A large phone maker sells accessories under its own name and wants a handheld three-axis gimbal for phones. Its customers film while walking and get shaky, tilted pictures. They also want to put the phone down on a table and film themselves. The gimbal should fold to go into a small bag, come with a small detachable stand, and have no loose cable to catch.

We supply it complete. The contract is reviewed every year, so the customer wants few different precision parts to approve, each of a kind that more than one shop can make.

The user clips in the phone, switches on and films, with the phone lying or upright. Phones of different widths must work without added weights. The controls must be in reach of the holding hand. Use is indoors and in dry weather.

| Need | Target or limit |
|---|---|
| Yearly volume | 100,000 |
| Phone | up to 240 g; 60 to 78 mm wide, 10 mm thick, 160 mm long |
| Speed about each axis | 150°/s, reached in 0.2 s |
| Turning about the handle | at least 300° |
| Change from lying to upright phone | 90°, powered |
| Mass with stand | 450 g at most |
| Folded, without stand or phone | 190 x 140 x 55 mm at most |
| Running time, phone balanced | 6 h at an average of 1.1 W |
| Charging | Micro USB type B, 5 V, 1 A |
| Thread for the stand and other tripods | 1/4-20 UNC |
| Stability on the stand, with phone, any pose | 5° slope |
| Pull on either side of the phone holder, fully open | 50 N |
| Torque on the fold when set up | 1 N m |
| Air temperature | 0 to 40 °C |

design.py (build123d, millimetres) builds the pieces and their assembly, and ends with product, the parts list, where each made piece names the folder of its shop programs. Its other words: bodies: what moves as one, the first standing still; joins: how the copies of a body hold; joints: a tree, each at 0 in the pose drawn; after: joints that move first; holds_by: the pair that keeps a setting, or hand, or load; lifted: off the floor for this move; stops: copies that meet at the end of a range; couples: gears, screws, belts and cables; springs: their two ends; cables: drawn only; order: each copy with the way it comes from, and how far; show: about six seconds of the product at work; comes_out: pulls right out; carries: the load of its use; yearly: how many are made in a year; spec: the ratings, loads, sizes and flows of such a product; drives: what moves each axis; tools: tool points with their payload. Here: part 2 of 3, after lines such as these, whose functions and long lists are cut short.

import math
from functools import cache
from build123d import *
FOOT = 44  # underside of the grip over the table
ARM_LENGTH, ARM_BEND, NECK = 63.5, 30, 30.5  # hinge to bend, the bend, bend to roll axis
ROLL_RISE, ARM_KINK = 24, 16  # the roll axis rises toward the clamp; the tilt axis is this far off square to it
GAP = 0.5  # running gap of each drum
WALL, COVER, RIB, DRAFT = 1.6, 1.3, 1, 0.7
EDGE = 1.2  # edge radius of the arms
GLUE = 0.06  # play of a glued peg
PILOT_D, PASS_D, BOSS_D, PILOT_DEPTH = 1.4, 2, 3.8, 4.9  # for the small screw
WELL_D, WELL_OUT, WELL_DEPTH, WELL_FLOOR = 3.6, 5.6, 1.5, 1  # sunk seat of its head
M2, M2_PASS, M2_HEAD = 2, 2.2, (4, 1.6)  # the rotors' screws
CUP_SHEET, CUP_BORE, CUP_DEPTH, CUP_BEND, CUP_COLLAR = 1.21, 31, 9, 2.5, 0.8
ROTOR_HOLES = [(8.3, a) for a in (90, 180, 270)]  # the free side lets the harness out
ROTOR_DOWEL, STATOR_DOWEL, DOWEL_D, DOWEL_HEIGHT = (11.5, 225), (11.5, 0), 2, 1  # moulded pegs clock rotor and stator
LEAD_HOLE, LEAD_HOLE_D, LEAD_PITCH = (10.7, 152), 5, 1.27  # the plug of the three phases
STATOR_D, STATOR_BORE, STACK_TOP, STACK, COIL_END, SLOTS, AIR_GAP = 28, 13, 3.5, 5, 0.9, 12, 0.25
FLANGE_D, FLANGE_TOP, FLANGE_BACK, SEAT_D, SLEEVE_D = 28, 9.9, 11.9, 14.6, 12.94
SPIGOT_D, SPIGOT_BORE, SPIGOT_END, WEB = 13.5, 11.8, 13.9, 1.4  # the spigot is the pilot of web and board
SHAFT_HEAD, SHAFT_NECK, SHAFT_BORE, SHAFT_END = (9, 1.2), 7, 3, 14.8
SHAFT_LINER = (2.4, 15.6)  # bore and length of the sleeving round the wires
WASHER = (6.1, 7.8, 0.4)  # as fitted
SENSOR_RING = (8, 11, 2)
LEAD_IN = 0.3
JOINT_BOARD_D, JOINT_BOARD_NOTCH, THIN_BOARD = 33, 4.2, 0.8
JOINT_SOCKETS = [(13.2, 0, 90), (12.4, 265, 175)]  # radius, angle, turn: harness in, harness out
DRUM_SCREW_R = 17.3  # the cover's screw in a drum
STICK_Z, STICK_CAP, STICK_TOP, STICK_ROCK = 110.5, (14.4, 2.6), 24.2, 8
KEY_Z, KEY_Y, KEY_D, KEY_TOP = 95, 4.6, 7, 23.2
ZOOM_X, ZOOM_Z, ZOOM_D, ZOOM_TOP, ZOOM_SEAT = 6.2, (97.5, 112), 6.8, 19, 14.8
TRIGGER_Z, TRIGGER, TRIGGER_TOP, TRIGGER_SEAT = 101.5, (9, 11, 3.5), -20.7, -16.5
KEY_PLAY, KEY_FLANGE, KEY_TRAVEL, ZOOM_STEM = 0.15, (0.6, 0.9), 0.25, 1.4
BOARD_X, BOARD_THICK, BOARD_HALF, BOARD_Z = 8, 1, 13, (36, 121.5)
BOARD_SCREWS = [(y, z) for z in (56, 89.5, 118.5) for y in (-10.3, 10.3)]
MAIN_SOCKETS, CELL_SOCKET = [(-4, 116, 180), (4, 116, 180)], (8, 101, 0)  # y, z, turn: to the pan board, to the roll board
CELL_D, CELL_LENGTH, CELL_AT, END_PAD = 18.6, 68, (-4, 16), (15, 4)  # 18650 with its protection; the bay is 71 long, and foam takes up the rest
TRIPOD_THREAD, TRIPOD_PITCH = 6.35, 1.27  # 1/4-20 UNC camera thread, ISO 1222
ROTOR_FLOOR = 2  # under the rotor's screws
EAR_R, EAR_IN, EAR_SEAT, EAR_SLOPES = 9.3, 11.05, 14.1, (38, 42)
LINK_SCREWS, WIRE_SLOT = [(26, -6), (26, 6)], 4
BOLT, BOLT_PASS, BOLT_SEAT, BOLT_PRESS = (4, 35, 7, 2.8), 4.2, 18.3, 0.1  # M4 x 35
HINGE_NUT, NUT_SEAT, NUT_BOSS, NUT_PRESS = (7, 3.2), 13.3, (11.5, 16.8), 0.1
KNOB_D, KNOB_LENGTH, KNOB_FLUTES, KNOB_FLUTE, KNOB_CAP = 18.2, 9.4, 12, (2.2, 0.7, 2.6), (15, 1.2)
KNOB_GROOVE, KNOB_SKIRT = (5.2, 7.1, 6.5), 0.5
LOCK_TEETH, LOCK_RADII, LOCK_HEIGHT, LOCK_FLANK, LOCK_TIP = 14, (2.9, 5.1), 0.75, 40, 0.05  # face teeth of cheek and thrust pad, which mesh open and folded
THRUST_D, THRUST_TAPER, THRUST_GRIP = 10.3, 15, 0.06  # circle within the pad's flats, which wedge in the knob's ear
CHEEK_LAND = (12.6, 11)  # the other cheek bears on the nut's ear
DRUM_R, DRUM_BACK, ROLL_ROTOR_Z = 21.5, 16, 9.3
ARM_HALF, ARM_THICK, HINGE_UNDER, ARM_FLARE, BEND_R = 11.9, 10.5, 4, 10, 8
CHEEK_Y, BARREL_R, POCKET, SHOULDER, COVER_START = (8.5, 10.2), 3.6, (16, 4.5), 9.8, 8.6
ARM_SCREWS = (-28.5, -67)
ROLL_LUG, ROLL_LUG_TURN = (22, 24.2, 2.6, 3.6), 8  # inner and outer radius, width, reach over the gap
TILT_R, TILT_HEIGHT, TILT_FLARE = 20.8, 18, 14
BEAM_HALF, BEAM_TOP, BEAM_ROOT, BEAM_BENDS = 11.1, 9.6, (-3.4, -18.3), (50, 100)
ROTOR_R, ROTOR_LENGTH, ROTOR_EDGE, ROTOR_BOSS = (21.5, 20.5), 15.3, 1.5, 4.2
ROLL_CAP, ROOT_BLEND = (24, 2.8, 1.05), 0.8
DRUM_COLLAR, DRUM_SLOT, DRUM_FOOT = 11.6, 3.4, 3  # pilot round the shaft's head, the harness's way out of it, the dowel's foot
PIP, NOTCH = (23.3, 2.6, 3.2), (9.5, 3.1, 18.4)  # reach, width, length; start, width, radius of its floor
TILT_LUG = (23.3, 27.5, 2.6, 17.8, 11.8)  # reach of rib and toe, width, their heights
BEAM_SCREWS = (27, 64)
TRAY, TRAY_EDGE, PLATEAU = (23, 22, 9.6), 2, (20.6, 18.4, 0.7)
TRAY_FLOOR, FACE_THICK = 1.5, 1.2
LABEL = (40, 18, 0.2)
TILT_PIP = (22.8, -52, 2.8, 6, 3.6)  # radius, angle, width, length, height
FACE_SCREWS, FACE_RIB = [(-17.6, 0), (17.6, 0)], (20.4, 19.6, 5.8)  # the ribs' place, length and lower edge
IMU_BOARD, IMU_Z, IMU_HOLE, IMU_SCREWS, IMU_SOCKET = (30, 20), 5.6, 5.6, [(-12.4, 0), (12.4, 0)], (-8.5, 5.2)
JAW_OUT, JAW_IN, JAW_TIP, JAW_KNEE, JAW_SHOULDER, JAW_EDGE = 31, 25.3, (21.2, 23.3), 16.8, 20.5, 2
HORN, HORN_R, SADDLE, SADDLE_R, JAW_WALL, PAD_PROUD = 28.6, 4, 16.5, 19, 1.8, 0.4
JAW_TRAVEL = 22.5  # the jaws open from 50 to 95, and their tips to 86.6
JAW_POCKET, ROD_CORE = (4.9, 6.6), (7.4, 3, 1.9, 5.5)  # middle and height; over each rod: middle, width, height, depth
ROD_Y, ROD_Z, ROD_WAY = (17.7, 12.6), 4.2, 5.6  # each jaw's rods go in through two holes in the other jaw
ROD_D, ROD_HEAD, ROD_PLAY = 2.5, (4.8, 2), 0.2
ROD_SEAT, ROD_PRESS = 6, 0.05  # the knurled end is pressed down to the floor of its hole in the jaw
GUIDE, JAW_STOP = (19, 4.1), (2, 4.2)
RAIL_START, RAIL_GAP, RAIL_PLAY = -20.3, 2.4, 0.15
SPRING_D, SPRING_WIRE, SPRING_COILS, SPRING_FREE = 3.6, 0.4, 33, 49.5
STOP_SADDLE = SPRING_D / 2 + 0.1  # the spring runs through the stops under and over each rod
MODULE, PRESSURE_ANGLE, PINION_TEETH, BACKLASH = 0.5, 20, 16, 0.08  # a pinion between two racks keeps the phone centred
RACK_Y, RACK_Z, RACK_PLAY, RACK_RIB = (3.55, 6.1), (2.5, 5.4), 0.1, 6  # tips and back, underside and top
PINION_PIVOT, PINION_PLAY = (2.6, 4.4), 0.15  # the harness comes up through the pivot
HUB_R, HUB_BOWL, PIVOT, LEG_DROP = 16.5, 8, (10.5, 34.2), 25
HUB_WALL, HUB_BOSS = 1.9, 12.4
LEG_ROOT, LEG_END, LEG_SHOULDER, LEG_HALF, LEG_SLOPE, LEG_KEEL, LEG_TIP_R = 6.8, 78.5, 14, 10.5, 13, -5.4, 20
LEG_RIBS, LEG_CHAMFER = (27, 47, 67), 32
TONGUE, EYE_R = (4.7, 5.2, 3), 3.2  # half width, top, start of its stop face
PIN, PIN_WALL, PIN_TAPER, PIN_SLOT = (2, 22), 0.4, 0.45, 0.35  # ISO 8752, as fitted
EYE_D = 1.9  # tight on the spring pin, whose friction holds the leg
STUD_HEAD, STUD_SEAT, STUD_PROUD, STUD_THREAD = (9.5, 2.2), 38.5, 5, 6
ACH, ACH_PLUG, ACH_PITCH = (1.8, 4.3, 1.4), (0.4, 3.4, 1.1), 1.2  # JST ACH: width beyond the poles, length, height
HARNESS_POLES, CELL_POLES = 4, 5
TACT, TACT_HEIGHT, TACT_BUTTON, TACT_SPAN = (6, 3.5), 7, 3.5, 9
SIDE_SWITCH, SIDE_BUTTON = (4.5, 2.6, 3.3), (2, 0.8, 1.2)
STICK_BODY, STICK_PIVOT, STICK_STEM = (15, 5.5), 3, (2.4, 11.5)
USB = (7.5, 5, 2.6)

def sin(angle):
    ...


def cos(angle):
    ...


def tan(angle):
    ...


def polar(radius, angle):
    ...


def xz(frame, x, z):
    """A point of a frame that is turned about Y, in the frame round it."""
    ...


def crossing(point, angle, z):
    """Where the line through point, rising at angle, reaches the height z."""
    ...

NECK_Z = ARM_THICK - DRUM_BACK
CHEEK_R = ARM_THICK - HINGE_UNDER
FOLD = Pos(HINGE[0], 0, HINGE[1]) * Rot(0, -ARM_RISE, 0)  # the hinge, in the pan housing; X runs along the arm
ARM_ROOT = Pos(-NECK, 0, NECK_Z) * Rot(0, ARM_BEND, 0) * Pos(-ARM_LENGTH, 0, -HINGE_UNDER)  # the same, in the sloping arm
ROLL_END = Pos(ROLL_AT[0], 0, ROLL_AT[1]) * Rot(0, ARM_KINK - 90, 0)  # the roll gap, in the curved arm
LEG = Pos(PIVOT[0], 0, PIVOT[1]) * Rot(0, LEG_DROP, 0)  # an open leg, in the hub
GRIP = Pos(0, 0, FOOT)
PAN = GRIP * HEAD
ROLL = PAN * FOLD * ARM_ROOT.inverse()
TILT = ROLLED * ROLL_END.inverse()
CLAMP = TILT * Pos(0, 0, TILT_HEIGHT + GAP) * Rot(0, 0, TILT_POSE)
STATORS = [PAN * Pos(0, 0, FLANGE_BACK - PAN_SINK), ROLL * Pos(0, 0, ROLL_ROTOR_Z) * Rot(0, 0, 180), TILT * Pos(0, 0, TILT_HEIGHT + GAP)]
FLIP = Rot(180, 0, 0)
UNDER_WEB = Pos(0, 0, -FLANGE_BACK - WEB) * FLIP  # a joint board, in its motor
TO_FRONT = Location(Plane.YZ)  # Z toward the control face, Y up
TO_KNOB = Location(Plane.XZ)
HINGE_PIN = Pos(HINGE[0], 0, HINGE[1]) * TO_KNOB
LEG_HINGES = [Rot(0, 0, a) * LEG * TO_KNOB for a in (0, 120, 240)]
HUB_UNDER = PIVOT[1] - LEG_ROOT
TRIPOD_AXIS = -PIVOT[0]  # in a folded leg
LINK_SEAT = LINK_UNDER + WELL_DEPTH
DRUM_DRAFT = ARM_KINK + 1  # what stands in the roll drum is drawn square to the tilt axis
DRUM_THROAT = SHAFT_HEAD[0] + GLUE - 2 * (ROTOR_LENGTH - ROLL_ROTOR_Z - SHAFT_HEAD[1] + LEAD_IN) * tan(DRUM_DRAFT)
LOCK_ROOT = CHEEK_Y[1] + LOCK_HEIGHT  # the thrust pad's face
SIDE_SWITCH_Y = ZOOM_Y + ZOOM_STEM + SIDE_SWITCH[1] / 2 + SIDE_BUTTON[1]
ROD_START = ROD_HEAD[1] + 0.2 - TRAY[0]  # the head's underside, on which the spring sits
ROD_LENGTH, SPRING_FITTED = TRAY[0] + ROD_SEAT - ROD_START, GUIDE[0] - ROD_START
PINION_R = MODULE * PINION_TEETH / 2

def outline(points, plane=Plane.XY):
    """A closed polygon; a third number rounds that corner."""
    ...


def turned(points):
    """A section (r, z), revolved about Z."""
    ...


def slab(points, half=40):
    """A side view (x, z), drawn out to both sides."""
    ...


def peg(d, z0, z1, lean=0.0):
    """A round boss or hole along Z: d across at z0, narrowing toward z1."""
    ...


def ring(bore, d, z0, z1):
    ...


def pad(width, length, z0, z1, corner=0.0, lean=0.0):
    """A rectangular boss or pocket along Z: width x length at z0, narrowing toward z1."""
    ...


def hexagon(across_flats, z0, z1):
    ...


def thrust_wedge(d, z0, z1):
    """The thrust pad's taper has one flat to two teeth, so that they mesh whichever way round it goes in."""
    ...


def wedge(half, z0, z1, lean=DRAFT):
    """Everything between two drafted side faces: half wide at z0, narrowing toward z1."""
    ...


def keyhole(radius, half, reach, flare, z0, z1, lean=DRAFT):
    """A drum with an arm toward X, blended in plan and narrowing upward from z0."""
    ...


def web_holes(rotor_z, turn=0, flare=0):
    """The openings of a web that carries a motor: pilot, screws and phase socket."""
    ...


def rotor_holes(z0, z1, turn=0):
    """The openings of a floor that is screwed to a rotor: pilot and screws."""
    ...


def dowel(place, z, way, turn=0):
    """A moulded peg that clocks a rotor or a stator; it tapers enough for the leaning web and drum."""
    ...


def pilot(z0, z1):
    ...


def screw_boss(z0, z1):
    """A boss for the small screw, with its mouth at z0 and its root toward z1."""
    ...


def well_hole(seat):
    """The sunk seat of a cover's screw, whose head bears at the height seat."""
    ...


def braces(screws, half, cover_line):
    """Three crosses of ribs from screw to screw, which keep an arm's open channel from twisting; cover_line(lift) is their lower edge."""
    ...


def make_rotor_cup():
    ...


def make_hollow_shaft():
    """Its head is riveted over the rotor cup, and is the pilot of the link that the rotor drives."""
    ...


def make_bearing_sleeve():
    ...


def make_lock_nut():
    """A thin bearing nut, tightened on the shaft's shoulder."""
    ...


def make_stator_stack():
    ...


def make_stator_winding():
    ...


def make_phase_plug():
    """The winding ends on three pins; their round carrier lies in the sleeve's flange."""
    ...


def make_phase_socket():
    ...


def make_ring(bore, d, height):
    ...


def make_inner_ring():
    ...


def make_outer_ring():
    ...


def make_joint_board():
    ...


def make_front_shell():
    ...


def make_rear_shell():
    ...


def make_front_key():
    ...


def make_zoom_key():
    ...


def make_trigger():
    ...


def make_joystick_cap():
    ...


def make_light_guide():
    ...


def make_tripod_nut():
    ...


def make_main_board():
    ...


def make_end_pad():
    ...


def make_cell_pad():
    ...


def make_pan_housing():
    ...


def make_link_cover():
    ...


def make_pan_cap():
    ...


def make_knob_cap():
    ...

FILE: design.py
def make_knob():
    r, (groove_in, groove_out, groove), (flute, deep, start) = KNOB_D / 2, KNOB_GROOVE, KNOB_FLUTE
    recess = KNOB_LENGTH - KNOB_CAP[1] + 0.3
    with BuildPart() as knob:
        add(turned([(BOLT_PASS / 2, 0), (groove_in, 0), (groove_in + 0.1, groove), (groove_out - 0.1, groove), (groove_out, KNOB_SKIRT), (r, KNOB_SKIRT),
                    (r - 0.4, KNOB_LENGTH, 0.5), (KNOB_CAP[0] / 2 + 0.15, KNOB_LENGTH), (KNOB_CAP[0] / 2 + 0.1, recess), (BOLT_PASS / 2, recess)]))
        with PolarLocations(r + 1.5 - deep, KNOB_FLUTES):
            add(pad(3, flute, start, KNOB_LENGTH + 1, 0.6, -1), mode=Mode.SUBTRACT)
        add(hexagon(BOLT[2] - BOLT_PRESS, BOLT_SEAT - EAR_SEAT, BOLT_SEAT - EAR_SEAT + BOLT[3]), mode=Mode.SUBTRACT)
        add(peg(8.3, BOLT_SEAT - EAR_SEAT + BOLT[3], recess, -10), mode=Mode.SUBTRACT)
    return knob.part


def lock_teeth(turn=0.0):
    """A ring of face teeth on z = 0; tooth and gap are equally wide at half height, so that two rings meet on their flanks."""
    slope, foot = tan(90 / LOCK_TEETH), LOCK_HEIGHT / 2 * tan(LOCK_FLANK)
    side = [(r, r * slope + foot) for r in LOCK_RADII]
    with BuildPart() as tooth:
        extrude(outline([(r, -half) for r, half in side] + side[::-1]), LOCK_HEIGHT - LOCK_TIP, taper=LOCK_FLANK)
    return [Rot(0, 0, turn + k * 360 / LOCK_TEETH) * tooth.part for k in range(LOCK_TEETH)]


def make_thrust_pad():
    """The knob presses its teeth into those of the arm and its taper into the ear: a rigid lock without play."""
    with BuildPart() as thrust:
        add(thrust_wedge(THRUST_D, LOCK_ROOT - EAR_SEAT, 0))
        with Locations(Pos(0, 0, LOCK_ROOT - EAR_SEAT) * FLIP):
            add(lock_teeth())
        Hole(BOLT_PASS / 2)
    return thrust.part


# ================================================================ sloping arm
def arm_line(depth, start, end=30):
    """A line of the sloping arm's side view, depth under its inner face, from start along the arm to the drum."""
    corner = (-NECK - depth * tan(ARM_BEND / 2), NECK_Z - depth, BEND_R + depth)
    return [xz(ARM_ROOT, start, HINGE_UNDER - depth), corner, (end, NECK_Z - depth)]


def arm_plan(inset=0.0, drum=0.0):
    return Rot(0, 0, 180) * keyhole(DRUM_R + 0.2 - inset - drum, ARM_HALF - inset, 100, ARM_FLARE + inset, -DRUM_BACK - 1, 35, DRAFT - 0.1)


def arm_screws():
    """x and height of the seat of each screw in the sloping arm's cover."""
    slope = xz(ARM_ROOT, 0, -CHEEK_R)
    on_slope = slope[1] - (ARM_SCREWS[1] - slope[0]) * tan(ARM_BEND) + 1
    return [(x, z + WELL_DEPTH) for x, z in ((DRUM_SCREW_R, -DRUM_BACK), (ARM_SCREWS[0], -DRUM_BACK), (ARM_SCREWS[1], on_slope))]


def arm_channel(grow=0.0):
    """The room in the sloping arm: under the pocket at the hinge, then along the arm."""
    length, deep = POCKET
    under, (x, z) = HINGE_UNDER - deep - WALL + grow, xz(ARM_ROOT, 0, 0)
    with BuildPart() as channel:
        add(slab([*arm_line(WALL - grow, length + WALL - grow, -10), (-10, -40), (x - 12, -40), (x - 12, z), (x - 2, z), xz(ARM_ROOT, 0, under),
                  xz(ARM_ROOT, length + WALL + 1 - grow, under)]))
        add(wedge(CHEEK_Y[0] + 0.5 + grow, -DRUM_BACK - 1, 35, DRAFT - 0.1), mode=Mode.INTERSECT)
    return channel.part


def cheek_pocket():
    length, deep = POCKET
    with BuildPart() as pocket:
        with Locations(ARM_ROOT):
            add(slab([(-8, -8), (0, -8), (0, HINGE_UNDER - deep), (length - 1, HINGE_UNDER - deep), (length + 1, 8), (-8, 8)]))
        add(wedge(CHEEK_Y[0] + 0.1, 35, 0, DRAFT - 0.1), mode=Mode.INTERSECT)
    return pocket.part


def bolt_hole(side):
    return ARM_ROOT * TO_KNOB * peg(BOLT_PASS, 0, side * 20, 0.1 - DRAFT)


def cheek_recess(side, reach=20):
    """Where an ear of the link lies beside the arm, open or folded."""
    rise = EAR_SLOPES[0]
    line = [((SHOULDER + z * cos(rise)) / sin(rise), z) for z in (COVER - CHEEK_R - 0.05, 12)]
    with BuildPart() as recess:
        extrude(outline([*line, (-12, 12), (-12, -12), (line[0][0], -12)], Plane.XZ.offset(side * CHEEK_Y[1])), side * (reach - CHEEK_Y[1]))
    return ARM_ROOT * recess.part


@cache
def make_sloping_arm():
    web, inner = ROLL_ROTOR_Z - FLANGE_BACK, DRUM_R - WALL
    (lug_in, lug_out, lug_wide, lug_reach), ((drum_x, drum_seat), *screws) = ROLL_LUG, arm_screws()
    with BuildPart() as arm:
        add(arm_plan(drum=0.15))
        add(slab([*arm_line(0, 0, 0), *arm_line(ARM_THICK, 0, 0)[::-1]]), mode=Mode.INTERSECT)
        fillet([e for e in arm.edges() if abs(e.center().Y) > 9 and e.center().X < -1 and arm_depth(e.center()) < 0.1], EDGE)
        add(peg(2 * DRUM_R + 0.4, -DRUM_BACK - 1, -GAP / 2, DRAFT - 0.1))
        add(slab([*arm_line(ARM_THICK - COVER, COVER_START - 0.2), (30, -30), (-90, -30), xz(ARM_ROOT, COVER_START - 0.2, -20)]), mode=Mode.SUBTRACT)
        with Locations(ARM_ROOT * TO_KNOB):
            Cylinder(CHEEK_R, 2 * CHEEK_Y[1])
        add([cheek_recess(1), cheek_recess(-1)], mode=Mode.SUBTRACT)
        add([cheek_pocket(), arm_channel()], mode=Mode.SUBTRACT)
        with Locations(ARM_ROOT * TO_KNOB):
            Cylinder(BARREL_R, 2 * CHEEK_Y[1])
        with Locations(Pos(ARM_ROOT.position)):
            add(slab([(0, 0), (BARREL_R, 0), (BARREL_R + 0.05, -3.2), (1, -2.5)], CHEEK_Y[0] + 0.5))
        with Locations(ARM_ROOT * FOLD.inverse() * HINGE_PIN):
            add([Pos(0, 0, CHEEK_Y[1]) * tooth for tooth in lock_teeth(180 / LOCK_TEETH)])
            add(peg(CHEEK_LAND[0], -CHEEK_Y[1], -CHEEK_LAND[1], 30))
        add([bolt_hole(1), bolt_hole(-1)], mode=Mode.SUBTRACT)
        add(braces(screws, CHEEK_Y[0] + 0.5, lambda lift: arm_line(ARM_THICK - COVER - lift, 0)) & arm_channel(WALL / 2))
        add(peg(2 * inner + 0.4, -DRUM_BACK - 1, web - WEB, DRAFT), mode=Mode.SUBTRACT)
        add(peg(2 * inner, 0, web, 1), mode=Mode.SUBTRACT)
        add(web_holes(ROLL_ROTOR_Z, 180), mode=Mode.SUBTRACT)
        add(dowel(STATOR_DOWEL, web, 1, 180))
        add(Pos(drum_x, 0) * screw_boss(drum_seat + WELL_FLOOR, web - WEB))
        with Locations((inner - 0.4, 0)):  # ties the boss to the wall
            add(pad(1.8, RIB, drum_seat + WELL_FLOOR + 0.3, web - WEB, lean=-DRAFT))
        add([Pos(x, 0) * screw_boss(seat + WELL_FLOOR, seat + 12) & arm_channel(WALL / 2) for x, seat in screws])
        add(screw_pilots(screws), mode=Mode.SUBTRACT)
        with Locations(Rot(0, 0, 180 + ROLL_LUG_TURN)):  # stop lug with its gusset
            add(slab([(lug_in - 1.5, NECK_Z - 0.5), (lug_in - 1.5, -GAP), (lug_in, -GAP), (lug_in + 0.05, lug_reach), (lug_out, lug_reach), (lug_out + 0.3, -0.5),
                      (lug_out + 5, NECK_Z - 0.5)], lug_wide / 2))
    return arm.part


def arm_depth(point):
    """How far a point lies under the sloping arm's inner face."""
    return min(NECK_Z - point.Z if point.X > -NECK - 3 else 99, abs(HINGE_UNDER - xz(ARM_ROOT.inverse(), point.X, point.Z)[1]))


def screw_pilots(screws):
    return [Pos(x, 0) * pilot(seat + WELL_FLOOR, seat + WELL_FLOOR + PILOT_DEPTH) for x, seat in screws]


def cover_wells(screws):
    """Sunk seats for a cover's screws: what they add, and what they take."""
    return ([Pos(x, 0) * peg(WELL_OUT, seat + WELL_FLOOR, seat - 4, -2) for x, seat in screws], [Pos(x, 0) * well_hole(seat) for x, seat in screws])


@cache
def make_arm_cover():
    bosses, holes = cover_wells(arm_screws())
    with BuildPart() as cover:
        add(arm_plan())
        add(slab([*arm_line(ARM_THICK - COVER, COVER_START), *arm_line(ARM_THICK, COVER_START)[::-1]]), mode=Mode.INTERSECT)
        back = [e for e in cover.edges() if abs(arm_depth(e.center()) - ARM_THICK) < 0.45 or abs(e.center().Z + DRUM_BACK) < 0.45]
        fillet([e for e in back if not (e.geom_type == GeomType.LINE and abs(e.center().Y) < 1)], COVER - 0.4)
        add(ring(2 * (DRUM_R - WALL - RIB), 2 * DRUM_R - 2.6, COVER - DRUM_BACK, COVER + 1 - DRUM_BACK))
        add(bosses)
        add(slab([*arm_line(ARM_THICK, 0), (30, -40), xz(ARM_ROOT, 0, -30)]), mode=Mode.SUBTRACT)
        add(turned([(DRUM_R - WALL, COVER - DRUM_BACK), (DRUM_R - 1, COVER - DRUM_BACK), (DRUM_R - 1, -10), (DRUM_R - WALL, -10)]), mode=Mode.SUBTRACT)
        add(holes, mode=Mode.SUBTRACT)
    return cover.part


# ================================================================ curved arm
def beam_top(depth=0.0, start=-30):
    root = xz(ROLL_END, BEAM_ROOT[0] - depth, ROTOR_LENGTH - 1)
    return [(start, BEAM_TOP - depth), (*crossing(root, -ARM_KINK, BEAM_TOP - depth), BEAM_BENDS[0] - depth), root]


def beam_underside(lift=0.0, start=-30, end=ROTOR_LENGTH - 1):
    root = xz(ROLL_END, BEAM_ROOT[1] + lift, end)
    return [(start, lift), (*crossing(root, -ARM_KINK, lift), BEAM_BENDS[1] + lift), root]


def beam_plan(inset=0.0, drum=0.0):
    return keyhole(TILT_R + 0.2 - inset - drum, BEAM_HALF + 0.2 - inset, 100, TILT_FLARE + inset, -16, TILT_HEIGHT + 2)


def beam_screws():
    """x and height of the seat of each screw in the curved arm's cover."""
    root = beam_underside()[2]
    on_slope = root[1] + (root[0] - BEAM_SCREWS[1]) * tan(ARM_KINK) + 0.5
    return [(x, z + WELL_DEPTH) for x, z in ((-DRUM_SCREW_R, 0), (BEAM_SCREWS[0], 0), (BEAM_SCREWS[1], on_slope))]


def beam_end(grow=0.0):
    """The corner at which the curved arm's channel meets the roll drum."""
    return xz(ROLL_END, BEAM_ROOT[0] - WALL + grow, ROTOR_LENGTH - grow)


def beam_channel(grow=0.0):
    """The room in the curved arm, from under the tilt motor's web to the roll drum."""
    under_web, mouth = TILT_HEIGHT + GAP - FLANGE_BACK - WEB + grow, TILT_R + 0.3 - grow
    top, corner = beam_top(WALL - grow, mouth), beam_end(grow)
    with BuildPart() as channel:
        add(slab([(10, under_web), (mouth - 0.1, under_web), top[0], top[1], corner, (corner[0] + 0.4, -20), (10, -20)]))
        add(wedge(BEAM_HALF + 0.2 - WALL + grow, -16, TILT_HEIGHT), mode=Mode.INTERSECT)
    return channel.part


def rotor_room(grow=0.0):
    """The room in the roll drum's front half; its top wall slopes, so that it opens square to the tilt axis."""
    radius, deep = ROTOR_R[0] - WALL + grow, ROTOR_LENGTH - WALL + grow
    with BuildPart() as room:
        for z in (0, deep):
            with BuildSketch(Plane((-z * tan(ARM_KINK), 0, z))):
                Circle(radius - 0.1 - z * tan(DRAFT + 0.1))
        loft()
        add(peg(2 * radius, 0, deep, 3.5), mode=Mode.INTERSECT)
    return ROLL_END * room.part


def drum_window():
    """The harness passes from the drum into the arm."""
    x, z = xz(ROLL_END, BEAM_ROOT[0] - WALL - 1.5, ROTOR_LENGTH)
    return Pos(x - 1, 0) * pad(6, 2 * (BEAM_HALF - WALL) - 1.4, z - 10.5, z, lean=DRAFT)


def drum_throat():
    """A funnel that centres the drum on the shaft's head; the harness is fed through its small end."""
    return ROLL_END * peg(DRUM_THROAT, ROTOR_LENGTH, ROLL_ROTOR_Z, -DRUM_DRAFT)


@cache
def curved_arm_moulding():
    web, inner, front = TILT_HEIGHT + GAP - FLANGE_BACK, TILT_R - WALL, ROTOR_LENGTH - WALL
    (rib, toe, lug_wide, rib_top, toe_top), ((drum_x, drum_seat), *screws) = TILT_LUG, beam_screws()
    with BuildPart() as drum:
        add(turned([(0, GAP / 2), (ROTOR_R[0], GAP / 2), (ROTOR_R[1], ROTOR_LENGTH, ROTOR_EDGE), (0, ROTOR_LENGTH)]))
        add(slab([(ROTOR_R[1], GAP / 2), (PIP[0], GAP / 2), (PIP[0], GAP + PIP[2], 1), (ROTOR_R[1], GAP + PIP[2])], PIP[1] / 2))
        with Locations(Pos(0, 0, NOTCH[0] + 5) * TO_FRONT):  # folded, the grip's tab lies in this notch, and locks pan and roll
            add(pad(NOTCH[1], 10, NOTCH[2], ROTOR_R[0] + 1, 0.4, -1), mode=Mode.SUBTRACT)
    with BuildPart() as arm:
        add(beam_plan(drum=0.15))
        add(slab([*beam_top(start=0), *beam_underside(start=0)[::-1]]), mode=Mode.INTERSECT)
        fillet([e for e in arm.edges() if abs(e.center().Y) > 9 and e.center().X > 1 and beam_depth(e.center()) < 0.6 and e.length > 2], EDGE)
        add(peg(2 * TILT_R + 0.4, -16, TILT_HEIGHT, DRAFT))
        add(slab([*beam_underside(COVER, end=0), (100, -30), (-30, -30)]), mode=Mode.SUBTRACT)
        add(ROLL_END * drum.part)
        fillet([e for e in arm.edges() if at_beam_root(e.center())], ROOT_BLEND)
        with Locations(ROLL_END * Pos(BEAM_ROOT[0] + ROOT_BLEND, 0)):  # the cap's seat
            add(pad(2 * ROOT_BLEND, ROLL_CAP[0] + 2, ROTOR_LENGTH, ROTOR_LENGTH + 2 * ROOT_BLEND), mode=Mode.SUBTRACT)
        add(slab([(TILT_R - 1, BEAM_TOP - 0.5), (TILT_R - 1, rib_top), (rib, rib_top), (rib + 0.15, toe_top), (toe, toe_top), (toe + 0.3, BEAM_TOP - 0.5)], lug_wide / 2))
        add(beam_channel(), mode=Mode.SUBTRACT)
        add(braces(screws, BEAM_HALF - WALL, lambda lift: beam_underside(COVER + lift)) & beam_channel(WALL * 0.4))
        add(rotor_room(), mode=Mode.SUBTRACT)
        for place, d in (*((hole, ROTOR_BOSS) for hole in ROTOR_HOLES), (ROTOR_DOWEL, DRUM_FOOT), ((0, 0), DRUM_COLLAR)):
            with Locations(ROLL_END * Rot(0, 0, 180) * Pos(*polar(*place))):
                add(peg(d, ROLL_ROTOR_Z, front + 0.5, -DRUM_DRAFT))
        add(ROLL_END * dowel(ROTOR_DOWEL, ROLL_ROTOR_Z, -1, 180))
        with Locations(ROLL_END * Pos(-DRUM_COLLAR / 2, 0)):
            add(pad(DRUM_COLLAR / 2 + 2, DRUM_SLOT, ROLL_ROTOR_Z, front, lean=1), mode=Mode.SUBTRACT)
        add([drum_throat(), drum_window()], mode=Mode.SUBTRACT)
        add(peg(2 * inner, 0, web - WEB, 1), mode=Mode.SUBTRACT)
        add(peg(2 * inner - 0.3, TILT_HEIGHT, web, DRAFT), mode=Mode.SUBTRACT)
        add(web_holes(TILT_HEIGHT + GAP), mode=Mode.SUBTRACT)
        add(dowel(STATOR_DOWEL, web, 1))
        with Locations((drum_x, 0)):
            add(screw_boss(drum_seat + WELL_FLOOR, web - WEB / 2))
            add(peg(BOSS_D, web, web + 2, DRAFT))
        add([Pos(x, 0) * screw_boss(seat + WELL_FLOOR, BEAM_TOP) & beam_channel(WALL * 0.4) for x, seat in screws])
        add(screw_pilots(beam_screws()), mode=Mode.SUBTRACT)
    return arm.part


def drum_holes():
    """The places of the screws in the roll drum's front."""
    return [ROLL_END * Pos(*polar(r, a + 180), ROTOR_LENGTH) for r, a in ROTOR_HOLES]


def make_curved_arm():
    with BuildPart() as arm:
        add(curved_arm_moulding())
        with Locations(*drum_holes()):
            Hole(M2_PASS / 2, ROTOR_LENGTH - ROLL_ROTOR_Z + 0.5)
    return arm.part


def beam_depth(point):
    """How far a point lies under the curved arm's top."""
    return min(BEAM_TOP - point.Z, BEAM_ROOT[0] - xz(ROLL_END.inverse(), point.X, point.Z)[0])


def at_beam_root(point):
    """Whether a point lies where the curved arm's top or sides meet the roll drum's front."""
    x, z = xz(ROLL_END.inverse(), point.X, point.Z)
    return abs(z - ROTOR_LENGTH) < 0.01 and BEAM_ROOT[1] + 2 * COVER < x < BEAM_ROOT[0] + 0.1 and abs(point.Y) < BEAM_HALF + 1


def cover_tongue():
    """Closes the channel's end in the roll drum, flush with it."""
    root, end = xz(ROLL_END, BEAM_ROOT[1] + COVER, ROTOR_LENGTH + 1), beam_end()[0]
    top = root[1] - (end - root[0]) * tan(ARM_KINK)
    with BuildPart() as tongue:
        add(slab([root, (end, top), (end - 0.1, top - 6), (root[0] + 1.5, top - 6)]))
        add(wedge(BEAM_HALF - WALL - 0.05, root[1], top - 6), mode=Mode.INTERSECT)
        with Locations(ROLL_END):
            add(turned([(0, 0), (ROTOR_R[0], 0), (ROTOR_R[1], ROTOR_LENGTH), (ROTOR_R[1] - 2, ROTOR_LENGTH + 2), (0, ROTOR_LENGTH + 2)]), mode=Mode.INTERSECT)
    return tongue.part


@cache
def make_beam_cover():
    bosses, holes = cover_wells(beam_screws())
    inside, outside = beam_underside(COVER, end=ROTOR_LENGTH + 0.1), beam_underside(end=ROTOR_LENGTH + 0.6)
    with BuildPart() as cover:
        add(beam_plan())
        add(slab([*inside, *outside[::-1]]), mode=Mode.INTERSECT)
        skin = cover.faces().filter_by(lambda f: f.normal_at().Z < -0.9)
        fillet([e for e in skin.edges() if not (e.geom_type == GeomType.LINE and abs(e.center().Y) < 1)], COVER - 0.4)
        add(ring(2 * (TILT_R - WALL - RIB - 0.15), 2 * (TILT_R - WALL - 0.15), COVER, COVER + 1))
        with Locations((TILT_R, 0)):
            add(pad(10, 16, COVER, COVER + 1), mode=Mode.SUBTRACT)
        add(bosses)
        add(slab([*outside, (outside[2][0], -20), (-30, -20)]), mode=Mode.SUBTRACT)
        add(turned([(TILT_R - WALL - 0.15, COVER), (TILT_R, COVER), (TILT_R, 5), (TILT_R - WALL - 0.15, 5)]), mode=Mode.SUBTRACT)
        add(cover_tongue())
        add(holes, mode=Mode.SUBTRACT)
    return cover.part


def cap_body(inset):
    d, height, _ = ROLL_CAP
    with BuildPart() as body:
        with BuildSketch() as plan:
            Circle(d / 2 - inset)
            with Locations((BEAM_ROOT[0] + 0.1 + inset - d / 2, 0)):
                Rectangle(d, 2 * d, mode=Mode.SUBTRACT)
            fillet(plan.vertices().filter_by(lambda v: abs(v.Y) > 1), 2 - inset)
        extrude(amount=height - inset, taper=3)
    return body.part


def make_roll_cap():
    with BuildPart() as cap:
        add(cap_body(0))
        fillet(cap.faces().sort_by(Axis.Z)[-1].edges(), 0.6)
        add(cap_body(ROLL_CAP[2]), mode=Mode.SUBTRACT)
        add(peg(DRUM_THROAT - GLUE, ROLL_CAP[1] - 0.5, -RIB, DRAFT))  # a hollow spigot in the drum's throat
        add(peg(DRUM_THROAT - 2 * RIB - 0.2, -RIB, ROLL_CAP[1] - ROLL_CAP[2], DRAFT), mode=Mode.SUBTRACT)
    return cap.part


# ================================================================ clamp
def rod_places():
    """y of each rod, with the side on which its jaw stands."""
    return [(side, s * y) for side, y in zip((1, -1), ROD_Y) for s in (-1, 1)]


def head_rails(way, root):
    """Pairs of rails over (way 1) or under (way -1) the rods' heads: they guide the rods' far ends, so that the jaws can't cock."""
    end = ROD_START + JAW_TRAVEL
    edge = math.sqrt((ROD_HEAD[0] / 2 + RAIL_PLAY) ** 2 - (RAIL_GAP / 2) ** 2)
    with BuildPart() as rails:
        with Locations(*[(side * (RAIL_START + end) / 2, y + s * (RAIL_GAP + RIB) / 2) for side, y in rod_places() for s in (-1, 1)]):
            add(pad(end - RAIL_START, RIB, ROD_Z + way * edge, root, lean=-1))
    return rails.part


def wall_holes(side, reach):
    """The openings in one end wall of the tray: for its own jaw's rods, for the heads of the other jaw's, and for both racks."""
    inside = TRAY[0] - WALL - 0.5
    with BuildPart() as holes:
        for own, y in rod_places():
            d, start = (ROD_D, GUIDE[0] - 1) if own == side else (ROD_HEAD[0], inside)
            with Locations(Pos(0, y, ROD_Z) * TO_FRONT):
                add(peg(d + ROD_PLAY, side * start, side * reach))
        with Locations(*[Pos(0, s * sum(RACK_Y) / 2, sum(RACK_Z) / 2) * TO_FRONT for s in (-1, 1)]):
            add(pad(*[b - a + 2 * RACK_PLAY for a, b in (RACK_Y, RACK_Z)], side * inside, side * reach, lean=-1))
    return holes.part


@cache
def make_clamp_back():
    (long, wide, high), (bore, pivot), deck = TRAY, PINION_PIVOT, RACK_Z[0] - RACK_PLAY
    pip_r, pip_angle, pip_wide, pip_long, pip_high = TILT_PIP
    with BuildPart() as tray:
        add(pad(2 * long, 2 * wide, high, 0, lean=DRAFT))
        fillet(tray.faces().sort_by(Axis.Z)[0].edges().filter_by(Axis.X), TRAY_EDGE)
        fillet(tray.faces().sort_by(Axis.Z)[-1].edges().filter_by(Axis.X), 0.5)
        with Locations(Rot(0, 0, pip_angle) * Pos(pip_r, 0)):
            add(pad(pip_wide, pip_long, -pip_high, TRAY_FLOOR, RIB, -1))
        add(pad(2 * (long - WALL), 2 * (wide - WALL), high, TRAY_FLOOR, lean=DRAFT), mode=Mode.SUBTRACT)
        add(head_rails(-1, TRAY_FLOOR))
        with Locations(*[polar(r, a + 180) for r, a in ROTOR_HOLES]):
            add(peg(M2_HEAD[0] + 0.4, ROTOR_FLOOR, TRAY_FLOOR, -5))
        for side, y in rod_places():
            with Locations((side * (GUIDE[0] + 1.5), y)):  # guides the rod, and carries the face plate
                add(pad(3, GUIDE[1], high - FACE_THICK, TRAY_FLOOR, lean=-0.55))
            with Locations((side * (ROD_START + JAW_TRAVEL + JAW_STOP[0] / 2), y)):  # ends the jaw's travel
                add(pad(*JAW_STOP, TRAY_FLOOR, ROD_Z - 1))
                with Locations(Pos(0, 0, ROD_Z) * TO_FRONT):
                    Cylinder(STOP_SADDLE, JAW_STOP[0] + 0.2, mode=Mode.SUBTRACT)
        add([wall_holes(side, long + 1) for side in (1, -1)], mode=Mode.SUBTRACT)
        with GridLocations(2 * RACK_RIB, 2 * (RACK_Y[1] + RACK_PLAY) + RIB + 0.1, 2, 2):  # they back the racks, and carry the board
            add(pad(RACK_RIB, RIB, IMU_Z, TRAY_FLOOR, lean=-DRAFT))
        with Locations(*FACE_SCREWS):
            add(screw_boss(face_seat() - WELL_FLOOR, TRAY_FLOOR))
        with Locations(*IMU_SCREWS):
            add(screw_boss(IMU_Z, TRAY_FLOOR))
            add(pilot(IMU_Z, 0.9), mode=Mode.SUBTRACT)
        add(rotor_holes(-1, ROTOR_FLOOR + 0.1, 180), mode=Mode.SUBTRACT)
        add(dowel(ROTOR_DOWEL, 0, -1, 180))
        add(turned([(bore / 2, deck - RIB), (RACK_Y[1] + 0.05, deck - RIB), (RACK_Y[1] + 0.05, deck), (pivot / 2, deck), (pivot / 2, RACK_Z[1] - 0.2),
                    (pivot / 2 - 0.2, RACK_Z[1]), (bore / 2, RACK_Z[1])]))  # roof over the shaft's head, with the pinion's pivot
    return tray.part


def make_pinion():
    base, tip, root = PINION_R * cos(PRESSURE_ANGLE), PINION_R + MODULE, PINION_R - 1.25 * MODULE

    def flank(r, side):
        """A point of the involute; under the base circle the flank is radial."""
        unrolled = [math.degrees(math.tan(a) - a) for a in (math.acos(base / PINION_R), math.acos(base / max(r, base)))]
        return polar(r, side * (90 / PINION_TEETH - math.degrees(BACKLASH / 4 / PINION_R) + unrolled[0] - unrolled[1]))

    with BuildSketch() as tooth:
        with BuildLine():
            for side in (-1, 1):
                Line(flank(root - 0.1, side), flank(base, side))
                Spline(*[flank(base + (tip - base) * t * t, side) for t in (0, 0.25, 0.5, 0.75, 1)])
            for r in (root - 0.1, tip):
                Line(flank(r, -1), flank(r, 1))
        make_face()
    with BuildPart() as pinion:
        with BuildSketch():
            Circle(root)
            with PolarLocations(0, PINION_TEETH):
                add(tooth.sketch)
        extrude(amount=RACK_Z[1] - RACK_Z[0] + RACK_PLAY)
        Hole((PINION_PIVOT[1] + PINION_PLAY) / 2)
    return pinion.part


def face_seat():
    return TRAY[2] + PLATEAU[2] - LABEL[2] - WELL_DEPTH - 0.1


def make_face_plate():
    (long, wide, high), seat = TRAY, face_seat()
    with BuildPart() as plate:
        add(pad(2 * (long - WALL - 0.1), 2 * (wide - WALL - 0.1), high - FACE_THICK, high))
        add(pad(2 * PLATEAU[0], 2 * PLATEAU[1], high, high + PLATEAU[2], 2, 35))
        add(head_rails(1, high - FACE_THICK))
        for side, y in rod_places():
            with Locations((side * (ROD_START + JAW_TRAVEL + RIB / 2), y)):  # a pull on the jaw lifts the rod's head into the rails: this stop rises with it
                add(pad(RIB, JAW_STOP[1], FACE_RIB[2], high - FACE_THICK, lean=-1))
                with Locations(Pos(0, 0, ROD_Z) * TO_FRONT):
                    Cylinder(STOP_SADDLE + RAIL_PLAY, RIB + 0.2, mode=Mode.SUBTRACT)
        with GridLocations(2 * FACE_RIB[0], 0, 2, 1):
            add(pad(RIB, FACE_RIB[1], FACE_RIB[2], high - FACE_THICK, lean=-1))
        with Locations(*FACE_SCREWS):
            add(peg(WELL_OUT, seat - WELL_FLOOR, high - FACE_THICK, -2))
        add(pad(LABEL[0] + 0.2, LABEL[1] + 0.2, high + PLATEAU[2] - LABEL[2], high + 1, 1), mode=Mode.SUBTRACT)
        with Locations(*[Pos(x, y, seat) * FLIP for x, y in FACE_SCREWS]):
            add(well_hole(0), mode=Mode.SUBTRACT)
    return plate.part


def make_label():
    with BuildPart() as film:
        with BuildSketch():
            RectangleRounded(*LABEL[:2], 1)
        extrude(amount=LABEL[2])
    return film.part


def make_inertial_board():
    with BuildPart() as board:
        with BuildSketch():
            RectangleRounded(*IMU_BOARD, 1)
            Circle(IMU_HOLE / 2, mode=Mode.SUBTRACT)
            with Locations(*IMU_SCREWS):
                Circle(PASS_D / 2, mode=Mode.SUBTRACT)
        extrude(amount=THIN_BOARD)
    return board.part

def jaw_body(inset=0.0, floor=0.0):
    """The forked jaw seen along its travel, from its tips to its outer face; with inset, the pocket in it."""
    half, slope = TRAY[1] + 0.05 - inset, math.degrees(math.atan2(HORN - SADDLE, TRAY[1]))
    drop, corner = inset / cos(slope), 1 if inset else JAW_EDGE + 0.5
    horn = HORN - drop - inset * tan(slope)
    fork = [(-half, floor, corner), (half, floor, corner), (half, horn, HORN_R - inset), (0, SADDLE - drop, SADDLE_R + inset), (-half, horn, HORN_R - inset)]
    out, knee = JAW_OUT - inset, JAW_SHOULDER - inset * tan(22.5)
    with BuildPart() as body:
        extrude(outline(fork, Plane.YZ.offset(18)), 15, taper=DRAFT)
        add(slab([(10, -1), (out, -1), (out, knee, 6 - inset), (out - 10, knee + 10), (10, knee + 10)]), mode=Mode.INTERSECT)
    return body.part


def jaw_front(proud=0.0):
    """The side view of a jaw's face toward the clamp's body and the phone."""
    x, (tip, tip_z) = JAW_IN - proud, JAW_TIP
    return [(TRAY[0], -5), (TRAY[0], TRAY[2]), (x, TRAY[2]), (x, JAW_KNEE, 4), (tip - proud, tip_z), (tip - proud, 35)]


def phone_room(proud=0.0):
    return slab([(0, -5), *jaw_front(proud), (0, 35)])


def rack():
    """The toothed bar of a jaw; with the jaw shut, a gap stands at the pinion."""
    pitch, (tips, back), root = math.pi * MODULE, RACK_Y, PINION_R + 1.25 * MODULE
    gaps = range(-math.ceil(JAW_TRAVEL / pitch) - 1, 3)
    flank = [((pitch + BACKLASH) / 4 + (PINION_R - y) * tan(PRESSURE_ANGLE), y) for y in (tips, root)]
    teeth = [(k * pitch + s * half, y) for k in gaps for s, points in ((-1, flank), (1, flank[::-1])) for half, y in points][2:]
    with BuildPart() as bar:
        extrude(outline([*teeth, (TRAY[0], tips), (TRAY[0], back), (teeth[0][0] + LEAD_IN, back), (teeth[0][0], back - LEAD_IN)], Plane.XY.offset(RACK_Z[0])), RACK_Z[1] - RACK_Z[0])
    return bar.part


def make_jaw(rod_y, way_y):
    """rod_y: its own rods; way_y: the holes through which the other jaw's rods are pressed in."""
    half = min(rod_y - ROD_D, way_y - ROD_WAY / 2 - 1.2)
    with BuildPart() as jaw:
        add(jaw_body())
        outer = jaw.faces().filter_by(lambda f: f.normal_at().X > 0.5)
        fillet([e for e in outer.edges() if not (e.geom_type == GeomType.LINE and e.center().Z > 15 and abs(e.tangent_at().Y) > 0.99)], JAW_EDGE)
        add(phone_room(), mode=Mode.SUBTRACT)
        add(jaw_body(JAW_WALL, TRAY[2] + 0.8), mode=Mode.SUBTRACT)
        for start, end in ((-half, RACK_Y[0] - 0.05), (RACK_Y[1] + 0.05, half)):  # the web between these pockets carries the rack
            with Locations(Pos(0, (start + end) / 2, JAW_POCKET[0]) * TO_FRONT):
                add(pad(end - start, JAW_POCKET[1], TRAY[0], JAW_OUT - JAW_WALL, 1, 1), mode=Mode.SUBTRACT)
        add(rack())
        with Locations(*[Pos(0, s * way_y, ROD_Z) * TO_FRONT for s in (-1, 1)]):
            add(peg(ROD_WAY, JAW_OUT + 0.5, TRAY[0] - 0.5, 1), mode=Mode.SUBTRACT)
        with Locations(*[Pos(0, s * rod_y, ROD_Z) * TO_FRONT for s in (-1, 1)]):
            add(peg(ROD_D - ROD_PRESS, TRAY[0], TRAY[0] + ROD_SEAT), mode=Mode.SUBTRACT)
            add(peg(ROD_D + LEAD_IN, TRAY[0], TRAY[0] + LEAD_IN, 45), mode=Mode.SUBTRACT)
        with Locations(*[Pos(TRAY[0], s * rod_y, ROD_CORE[0]) * TO_FRONT for s in (-1, 1)]):
            add(pad(*ROD_CORE[1:3], 0, ROD_CORE[3], 0.5, 1), mode=Mode.SUBTRACT)
    return jaw.part


def make_upper_jaw():
    return make_jaw(*ROD_Y)


def make_lower_jaw():
    return make_jaw(*ROD_Y[::-1])


def make_jaw_pad():
    with BuildPart() as cushion:
        add(jaw_body(JAW_WALL + GLUE / 2, TRAY[2] + 0.8 + GLUE / 2))
        add(phone_room(PAD_PROUD), mode=Mode.SUBTRACT)
    return cushion.part


def make_guide_rod():
    """Its head is the spring's seat, and slides between the rails."""
    (head, high), r = ROD_HEAD, ROD_D / 2
    with BuildPart() as rod:
        add(turned([(0, high), (head / 2, high, 0.4), (head / 2, 0, 0.2), (r, 0), (r, LEAD_IN - ROD_LENGTH), (r - LEAD_IN, -ROD_LENGTH), (0, -ROD_LENGTH)]))
    return rod.part


# ================================================================ tripod
def hub_slot():
    """The room for one leg's tongue; its roof is the stop of the open leg."""
    back, roof = PIVOT[0] - EYE_R - 0.4, PIVOT[1] + 6.6
    stop = xz(LEG, 12, TONGUE[1])
    with BuildPart() as slot:
        add(slab([(back - 0.3, 20), (back, roof), crossing(stop, -LEG_DROP, roof), stop, (stop[0], 20)]))
        add(wedge(TONGUE[0] + 0.35, 20, FOOT), mode=Mode.INTERSECT)
    return slot.part


def hub_pocket():
    """The core between two slots."""
    near = (TONGUE[0] + 2) / sin(60)
    with BuildPart() as pocket:
        extrude(outline([(near, 0, 0.6), *((near + 10, s * 10 * tan(60)) for s in (-1, 1))], Plane.XY.offset(FOOT)), HUB_UNDER + 3 - FOOT, taper=DRAFT)
        add(turned([(0, FOOT), (HUB_R - HUB_WALL, FOOT), (HUB_R - HUB_WALL - 0.3, HUB_UNDER + HUB_WALL, HUB_BOWL - HUB_WALL), (0, HUB_UNDER + HUB_WALL)]), mode=Mode.INTERSECT)
    return pocket.part


def hub_moulding():
    with BuildPart() as hub:
        add(turned([(0, FOOT), (HUB_R, FOOT), (HUB_R - 0.3, HUB_UNDER, HUB_BOWL), (0, HUB_UNDER)]))
        with PolarLocations(0, 3):
            add(hub_slot(), mode=Mode.SUBTRACT)
        with PolarLocations(0, 3, 60):
            add(hub_pocket(), mode=Mode.SUBTRACT)
        add(ring(HUB_BOSS, 2 * (HUB_R - HUB_WALL), FOOT - WALL, FOOT), mode=Mode.SUBTRACT)
        add(peg(STUD_HEAD[0] + 0.3, STUD_SEAT, HUB_UNDER, -DRAFT), mode=Mode.SUBTRACT)
        add(peg(TRIPOD_THREAD - 0.05, STUD_SEAT, FOOT), mode=Mode.SUBTRACT)
    return hub.part


def make_tripod_hub():
    with BuildPart() as hub:
        add(hub_moulding())
        with Locations(*LEG_HINGES):
            Cylinder(PIN[0] / 2, 2 * HUB_R, mode=Mode.SUBTRACT)
    return hub.part


def make_tripod_stud():
    r, end = TRIPOD_THREAD / 2, FOOT + STUD_PROUD - STUD_SEAT
    with BuildPart() as stud:
        add(turned([(0, -STUD_HEAD[1]), (STUD_HEAD[0] / 2, -STUD_HEAD[1], 0.5), (STUD_HEAD[0] / 2, 0), (r, 0), (r, end - 0.5), (r - 0.5, end), (0, end)]))
    return stud.part


def leg_sector(lift=0.0):
    """The third of the folded tripod that belongs to one leg."""
    side = [(25, 12), (25, TRIPOD_AXIS + 25 * tan(30) + lift), (0, TRIPOD_AXIS + lift)]
    with BuildPart() as sector:
        extrude(outline(side + [(-y, z) for y, z in side[1::-1]], Plane.YZ.offset(-10)), 100)
    return sector.part


def leg_body(inset=0.0):
    """A leg's crown and hollowed flanks; with inset, the channel under them."""
    half, root, end = LEG_HALF + 1.3 - inset, LEG_ROOT + inset, LEG_END - inset
    with BuildPart() as body:
        add(slab([(root, -10), (end - 6, -10), (end - 6, 7), (root + 0.2, 7)]))
        with Locations((LEG_END - LEG_TIP_R, 0)):
            add(peg(2 * (LEG_TIP_R - inset + 0.1), -10, 7, DRAFT))
        with Locations(Pos(0, 0, TRIPOD_AXIS) * TO_FRONT):
            Cylinder(HUB_R - inset, 200, mode=Mode.INTERSECT)
        for s in (-1, 1):
            start = LEG_SHOULDER + 2.5 if not inset else -10
            flank = outline([(start, s * 30), (start, s * half, 3), (100, s * half), (100, s * 30)], Plane.XY.offset(-10))
            extrude(flank, 17, taper=-LEG_SLOPE, mode=Mode.SUBTRACT)
    return body.part


def leg_chamfer():
    heel = (LEG_RIBS[-1] + 0.5, LEG_KEEL + 0.4)
    return slab([crossing(heel, LEG_CHAMFER, -12), crossing(heel, LEG_CHAMFER, 8), (100, -12)])


def tongue_slot():
    half, top, start = TONGUE
    with BuildPart() as slot:
        add(slab([(-5, -8), (LEG_ROOT - 0.05, -8), (LEG_ROOT - 0.2, top - WALL), (start + 0.8, top - WALL), (1.5, 1.8), (-5, 1.8)]))
        add(wedge(half - WALL + 0.1, -8, top), mode=Mode.INTERSECT)
    return slot.part


@cache
def make_tripod_leg():
    half, top, start = TONGUE
    with BuildPart() as tongue:
        add(slab([(0, -EYE_R), (LEG_ROOT + 1, -EYE_R), (LEG_ROOT + 1, top), (start, top), polar(EYE_R, 125), (0, 0)]))
        with Locations(TO_KNOB):
            Cylinder(EYE_R, 20)
        add(wedge(half + 0.05, -EYE_R, top + 1), mode=Mode.INTERSECT)
        add(tongue_slot(), mode=Mode.SUBTRACT)
    with BuildPart() as channel:
        add(leg_body(WALL))
        with Locations(*[(x, 0) for x in LEG_RIBS]):
            add(pad(RIB, 40, LEG_KEEL, 8, lean=-DRAFT), mode=Mode.SUBTRACT)
    with BuildPart() as leg:
        add(leg_body())
        fillet(leg.faces().filter_by(GeomType.CONE).sort_by(Axis.X)[-1].edges().filter_by(lambda e: e.center().Z > 3), 1.8)
        add(leg_sector(0.15), mode=Mode.INTERSECT)
        split(bisect_by=Plane.XY.offset(LEG_KEEL))
        add(leg_chamfer(), mode=Mode.SUBTRACT)
        add(channel.part, mode=Mode.SUBTRACT)
        add(tongue.part)
        with Locations(TO_KNOB):
            Cylinder(EYE_D / 2, 20, mode=Mode.SUBTRACT)
    return leg.part


def sole(x):
    """The table, seen from an open leg."""
    return x, (x * sin(LEG_DROP) - PIVOT[1]) / cos(LEG_DROP)


def make_rubber_foot():
    """A plug in the leg's channel, on a sole as wide as the leg, which gives the tripod its widest stance."""
    with BuildPart() as foot:
        add(leg_body(WALL + GLUE / 2))
        add(leg_body(GLUE) & leg_chamfer())
        add(leg_sector(0.15), mode=Mode.INTERSECT)
        heel = LEG_RIBS[-1] + RIB / 2
        add(slab([sole(heel), sole(90), (90, 8), (heel + 0.2, 8)]), mode=Mode.INTERSECT)
    return foot.part


# ================================================================ bought parts
def make_pan_head(d, length, head, height, point):
    """ISO 7045 or tapping screw with a cross recess."""
    with BuildPart() as screw:
        add(turned([(0, height), (head * 0.3, height), (head / 2, height * 0.5), (head / 2, 0), (d / 2, 0), (d / 2, point - length), (d / 2 - min(point, d * 0.4), -length), (0, -length)]))
        with Locations(Rot(0, 0, 0), Rot(0, 0, 90)):
            add(pad(head * 0.52, d * 0.22, height * 0.4, height), mode=Mode.SUBTRACT)
    return screw.part


def make_hinge_bolt():
    with BuildPart() as bolt:
        add(peg(BOLT[0], -BOLT[1], 0))
        chamfer(bolt.edges().sort_by(Axis.Z)[0], 0.45)
        add(hexagon(BOLT[2], 0, BOLT[3]))
    return bolt.part


def make_hinge_nut():
    with BuildPart() as nut:
        add(hexagon(HINGE_NUT[0], 0, HINGE_NUT[1]))
        Hole(BOLT[0] / 2)
    return nut.part


def make_leg_pin():
    with BuildPart() as pin:
        add(peg(PIN[0], 0, PIN[1]))
        chamfer(pin.edges().filter_by(GeomType.CIRCLE), PIN_TAPER, PIN_WALL / 2)
        add(peg(PIN[0] - 2 * PIN_WALL, 0, PIN[1]), mode=Mode.SUBTRACT)
        with Locations((0, -PIN[0] / 2)):
            add(pad(PIN_SLOT, PIN[0], 0, PIN[1]), mode=Mode.SUBTRACT)
    return pin.part


def make_cell():
    with BuildPart() as cell:
        add(peg(CELL_D, 0, CELL_LENGTH))
        chamfer(cell.edges().filter_by(GeomType.CIRCLE), 0.4)
    return cell.part


def make_socket(poles=HARNESS_POLES):
    """The plug drops in from above; its leads leave toward -Y."""
    with BuildPart() as socket:
        add(pad(poles * ACH_PITCH + ACH[0], ACH[1], 0, ACH[2]))
        add(make_plug(poles, 0.04), mode=Mode.SUBTRACT)
    return socket.part


def make_plug(poles=HARNESS_POLES, grip=0.0):
    width = poles * ACH_PITCH + ACH_PLUG[0]
    with BuildPart() as plug:
        with Locations((0, (ACH_PLUG[1] - ACH[1]) / 2)):
            add(pad(width - grip, ACH_PLUG[1], ACH[2] - ACH_PLUG[2], ACH[2]))
        with Locations((width / 2, 0.4)):
            add(pad(0.6, 0.8, ACH[2] - ACH_PLUG[2], ACH[2]))  # key
    return plug.part


def make_switch_body():
    with BuildPart() as body:
        add(pad(TACT[0], TACT[0], 0, TACT[1]))
        with Locations((0, -2.25), (0, 2.25)):
            add(pad(TACT_SPAN, 0.7, 0, 0.3))
        add(peg(TACT_BUTTON + 0.2, TACT[1] - 0.8 - KEY_TRAVEL, TACT[1]), mode=Mode.SUBTRACT)
    return body.part


def make_switch_button():
    with BuildPart() as button:
        add(peg(TACT_BUTTON, TACT[1] - 0.8, TACT_HEIGHT))
        chamfer(button.edges().sort_by(Axis.Z)[-1], 0.15)
    return button.part


def make_side_switch_body():
    """Its button points toward -Y."""
    with BuildPart() as body:
        add(pad(*SIDE_SWITCH[:2], 0, SIDE_SWITCH[2]))
        with Locations(Pos(0, 0, BOARD_X - ZOOM_X) * TO_KNOB):
            add(pad(SIDE_BUTTON[0] + 0.1, SIDE_BUTTON[2] + 0.1, 0.5 - KEY_TRAVEL, 2), mode=Mode.SUBTRACT)
    return body.part


def make_side_switch_button():
    with BuildPart() as button:
        with Locations(Pos(0, 0, BOARD_X - ZOOM_X) * TO_KNOB):
            add(pad(SIDE_BUTTON[0], SIDE_BUTTON[2], 0.5, SIDE_SWITCH[1] / 2 + SIDE_BUTTON[1]))
    return button.part


def make_joystick_body():
    with BuildPart() as body:
        add(pad(STICK_BODY[0], STICK_BODY[0], 0, STICK_BODY[1], 1))
        with Locations((0, 0, STICK_PIVOT)):
            Sphere(2.35, mode=Mode.SUBTRACT)
        add(peg(3.4, STICK_PIVOT + 1, STICK_BODY[1], -25), mode=Mode.SUBTRACT)
    return body.part


def make_joystick_stem():
    with BuildPart() as stem:
        with Locations((0, 0, STICK_PIVOT)):
            Sphere(2.3)
        add(peg(STICK_STEM[0], STICK_PIVOT, STICK_STEM[1]))
    return stem.part


def make_usb_socket():
    """Its mouth is at y = 0 and faces -Y."""
    with BuildPart() as socket:
        with Locations(Pos(0, 0, USB[2] / 2) * TO_KNOB):
            add(pad(USB[0], USB[2], 0, -USB[1], 0.6))
            add(pad(6.9, 1.85, 0, -3.6, 0.4), mode=Mode.SUBTRACT)
            with Locations((0, 0.35)):
                add(pad(5, 0.6, -0.8, -3.6))
    return socket.part


def make_spring():
    with BuildPart() as spring:
        add(ring(SPRING_D - 2 * SPRING_WIRE, SPRING_D, 0, SPRING_FITTED))
    return spring.part


# ================================================================ places
MAIN = GRIP * Pos(BOARD_X, 0, 0) * TO_FRONT
OVER = Rot(0, 180, 0)  # onto the main board's back
JOINT_BOARDS = [stator * UNDER_WEB for stator in STATORS]
INERTIAL = CLAMP * Pos(0, 0, IMU_Z)
JAWS = [CLAMP, CLAMP * Rot(0, 0, 180)]
RODS = [jaw * Pos(0, s * y, ROD_Z) * TO_FRONT for jaw, y in zip(JAWS, ROD_Y) for s in (-1, 1)]
KNOB = PAN * HINGE_PIN * Pos(0, 0, EAR_SEAT)
STICK = MAIN * Pos(0, STICK_Z, BOARD_THICK)
BOARD_SOCKETS = [JOINT_SOCKETS[:1], JOINT_SOCKETS, JOINT_SOCKETS]  # nothing hangs on the pan board
SOCKETS = [*(MAIN * Pos(y, z) * OVER * Rot(0, 0, turn) for y, z, turn in MAIN_SOCKETS),
           *(board * Pos(*polar(r, a), THIN_BOARD) * Rot(0, 0, turn) for board, places in zip(JOINT_BOARDS, BOARD_SOCKETS) for r, a, turn in places),
           INERTIAL * Pos(*IMU_SOCKET, THIN_BOARD) * Rot(0, 0, 90)]
CELL_PLUG = MAIN * Pos(*CELL_SOCKET[:2]) * OVER * Rot(0, 0, CELL_SOCKET[2])
PHASES = [stator * Rot(0, 0, LEAD_HOLE[1]) * Pos(LEAD_HOLE[0], 0) for stator in STATORS]
SWITCHES = [*(MAIN * Pos(y, KEY_Z, BOARD_THICK) * Rot(0, 0, 90) for y in (-KEY_Y, KEY_Y)), MAIN * Pos(0, TRIGGER_Z) * OVER * Rot(0, 0, 90)]
SIDE_SWITCHES = [MAIN * Pos(SIDE_SWITCH_Y, z) * OVER * Rot(0, 0, 90) for z in ZOOM_Z]
SMALL_SCREWS = {"main board": [MAIN * Pos(y, z) * FLIP for y, z in BOARD_SCREWS], "link cover": [PAN * Pos(x, y, LINK_SEAT) * FLIP for x, y in LINK_SCREWS],
                "arm cover": [ROLL * Pos(x, 0, z) * FLIP for x, z in arm_screws()], "beam cover": [TILT * Pos(x, 0, z) * FLIP for x, z in beam_screws()],
                "inertial board": [INERTIAL * Pos(x, y, THIN_BOARD) for x, y in IMU_SCREWS], "face plate": [CLAMP * Pos(x, y, face_seat()) for x, y in FACE_SCREWS]}

if __name__ == "__main__":
    front_shell, rear_shell, main_board = make_front_shell(), make_rear_shell(), make_main_board()
    front_key, zoom_key, trigger, joystick_cap, light_guide = make_front_key(), make_zoom_key(), make_trigger(), make_joystick_cap(), make_light_guide()
    tripod_nut, cell, cell_pad, end_pad = make_tripod_nut(), make_cell(), make_cell_pad(), make_end_pad()
    switch_body, switch_button, side_switch_body, side_switch_button = make_switch_body(), make_switch_button(), make_side_switch_body(), make_side_switch_button()
    joystick_body, joystick_stem, usb_socket, socket, plug = make_joystick_body(), make_joystick_stem(), make_usb_socket(), make_socket(), make_plug()
    cell_socket, cell_plug, phase_plug, phase_socket = make_socket(CELL_POLES), make_plug(CELL_POLES), make_phase_plug(), make_phase_socket()
    rotor_cup, hollow_shaft, bearing_sleeve, lock_nut, joint_board = make_rotor_cup(), make_hollow_shaft(), make_bearing_sleeve(), make_lock_nut(), make_joint_board()
    stator_stack, stator_winding = make_stator_stack(), make_stator_winding()
    rotor_magnet, sensor_magnet = make_ring(STATOR_D + 2 * AIR_GAP, CUP_BORE - 0.1, STACK), make_ring(*SENSOR_RING)
    inner_ring, outer_ring, wave_washer = make_inner_ring(), make_outer_ring(), make_ring(*WASHER)
    shaft_liner = make_ring(SHAFT_LINER[0], SHAFT_BORE - GLUE, SHAFT_LINER[1])
    pan_housing, link_cover, pan_cap = make_pan_housing(), make_link_cover(), make_pan_cap()
    knob, knob_cap, hinge_bolt, hinge_nut, thrust_pad = make_knob(), make_knob_cap(), make_hinge_bolt(), make_hinge_nut(), make_thrust_pad()
    sloping_arm, arm_cover, curved_arm, beam_cover, roll_cap = make_sloping_arm(), make_arm_cover(), make_curved_arm(), make_beam_cover(), make_roll_cap()
    clamp_back, face_plate, label, inertial_board = make_clamp_back(), make_face_plate(), make_label(), make_inertial_board()
    upper_jaw, lower_jaw, jaw_pad = make_upper_jaw(), make_lower_jaw(), make_jaw_pad()
    guide_rod, spring, pinion = make_guide_rod(), make_spring(), make_pinion()
    tripod_hub, tripod_stud, tripod_leg, rubber_foot, leg_pin = make_tripod_hub(), make_tripod_stud(), make_tripod_leg(), make_rubber_foot(), make_leg_pin()
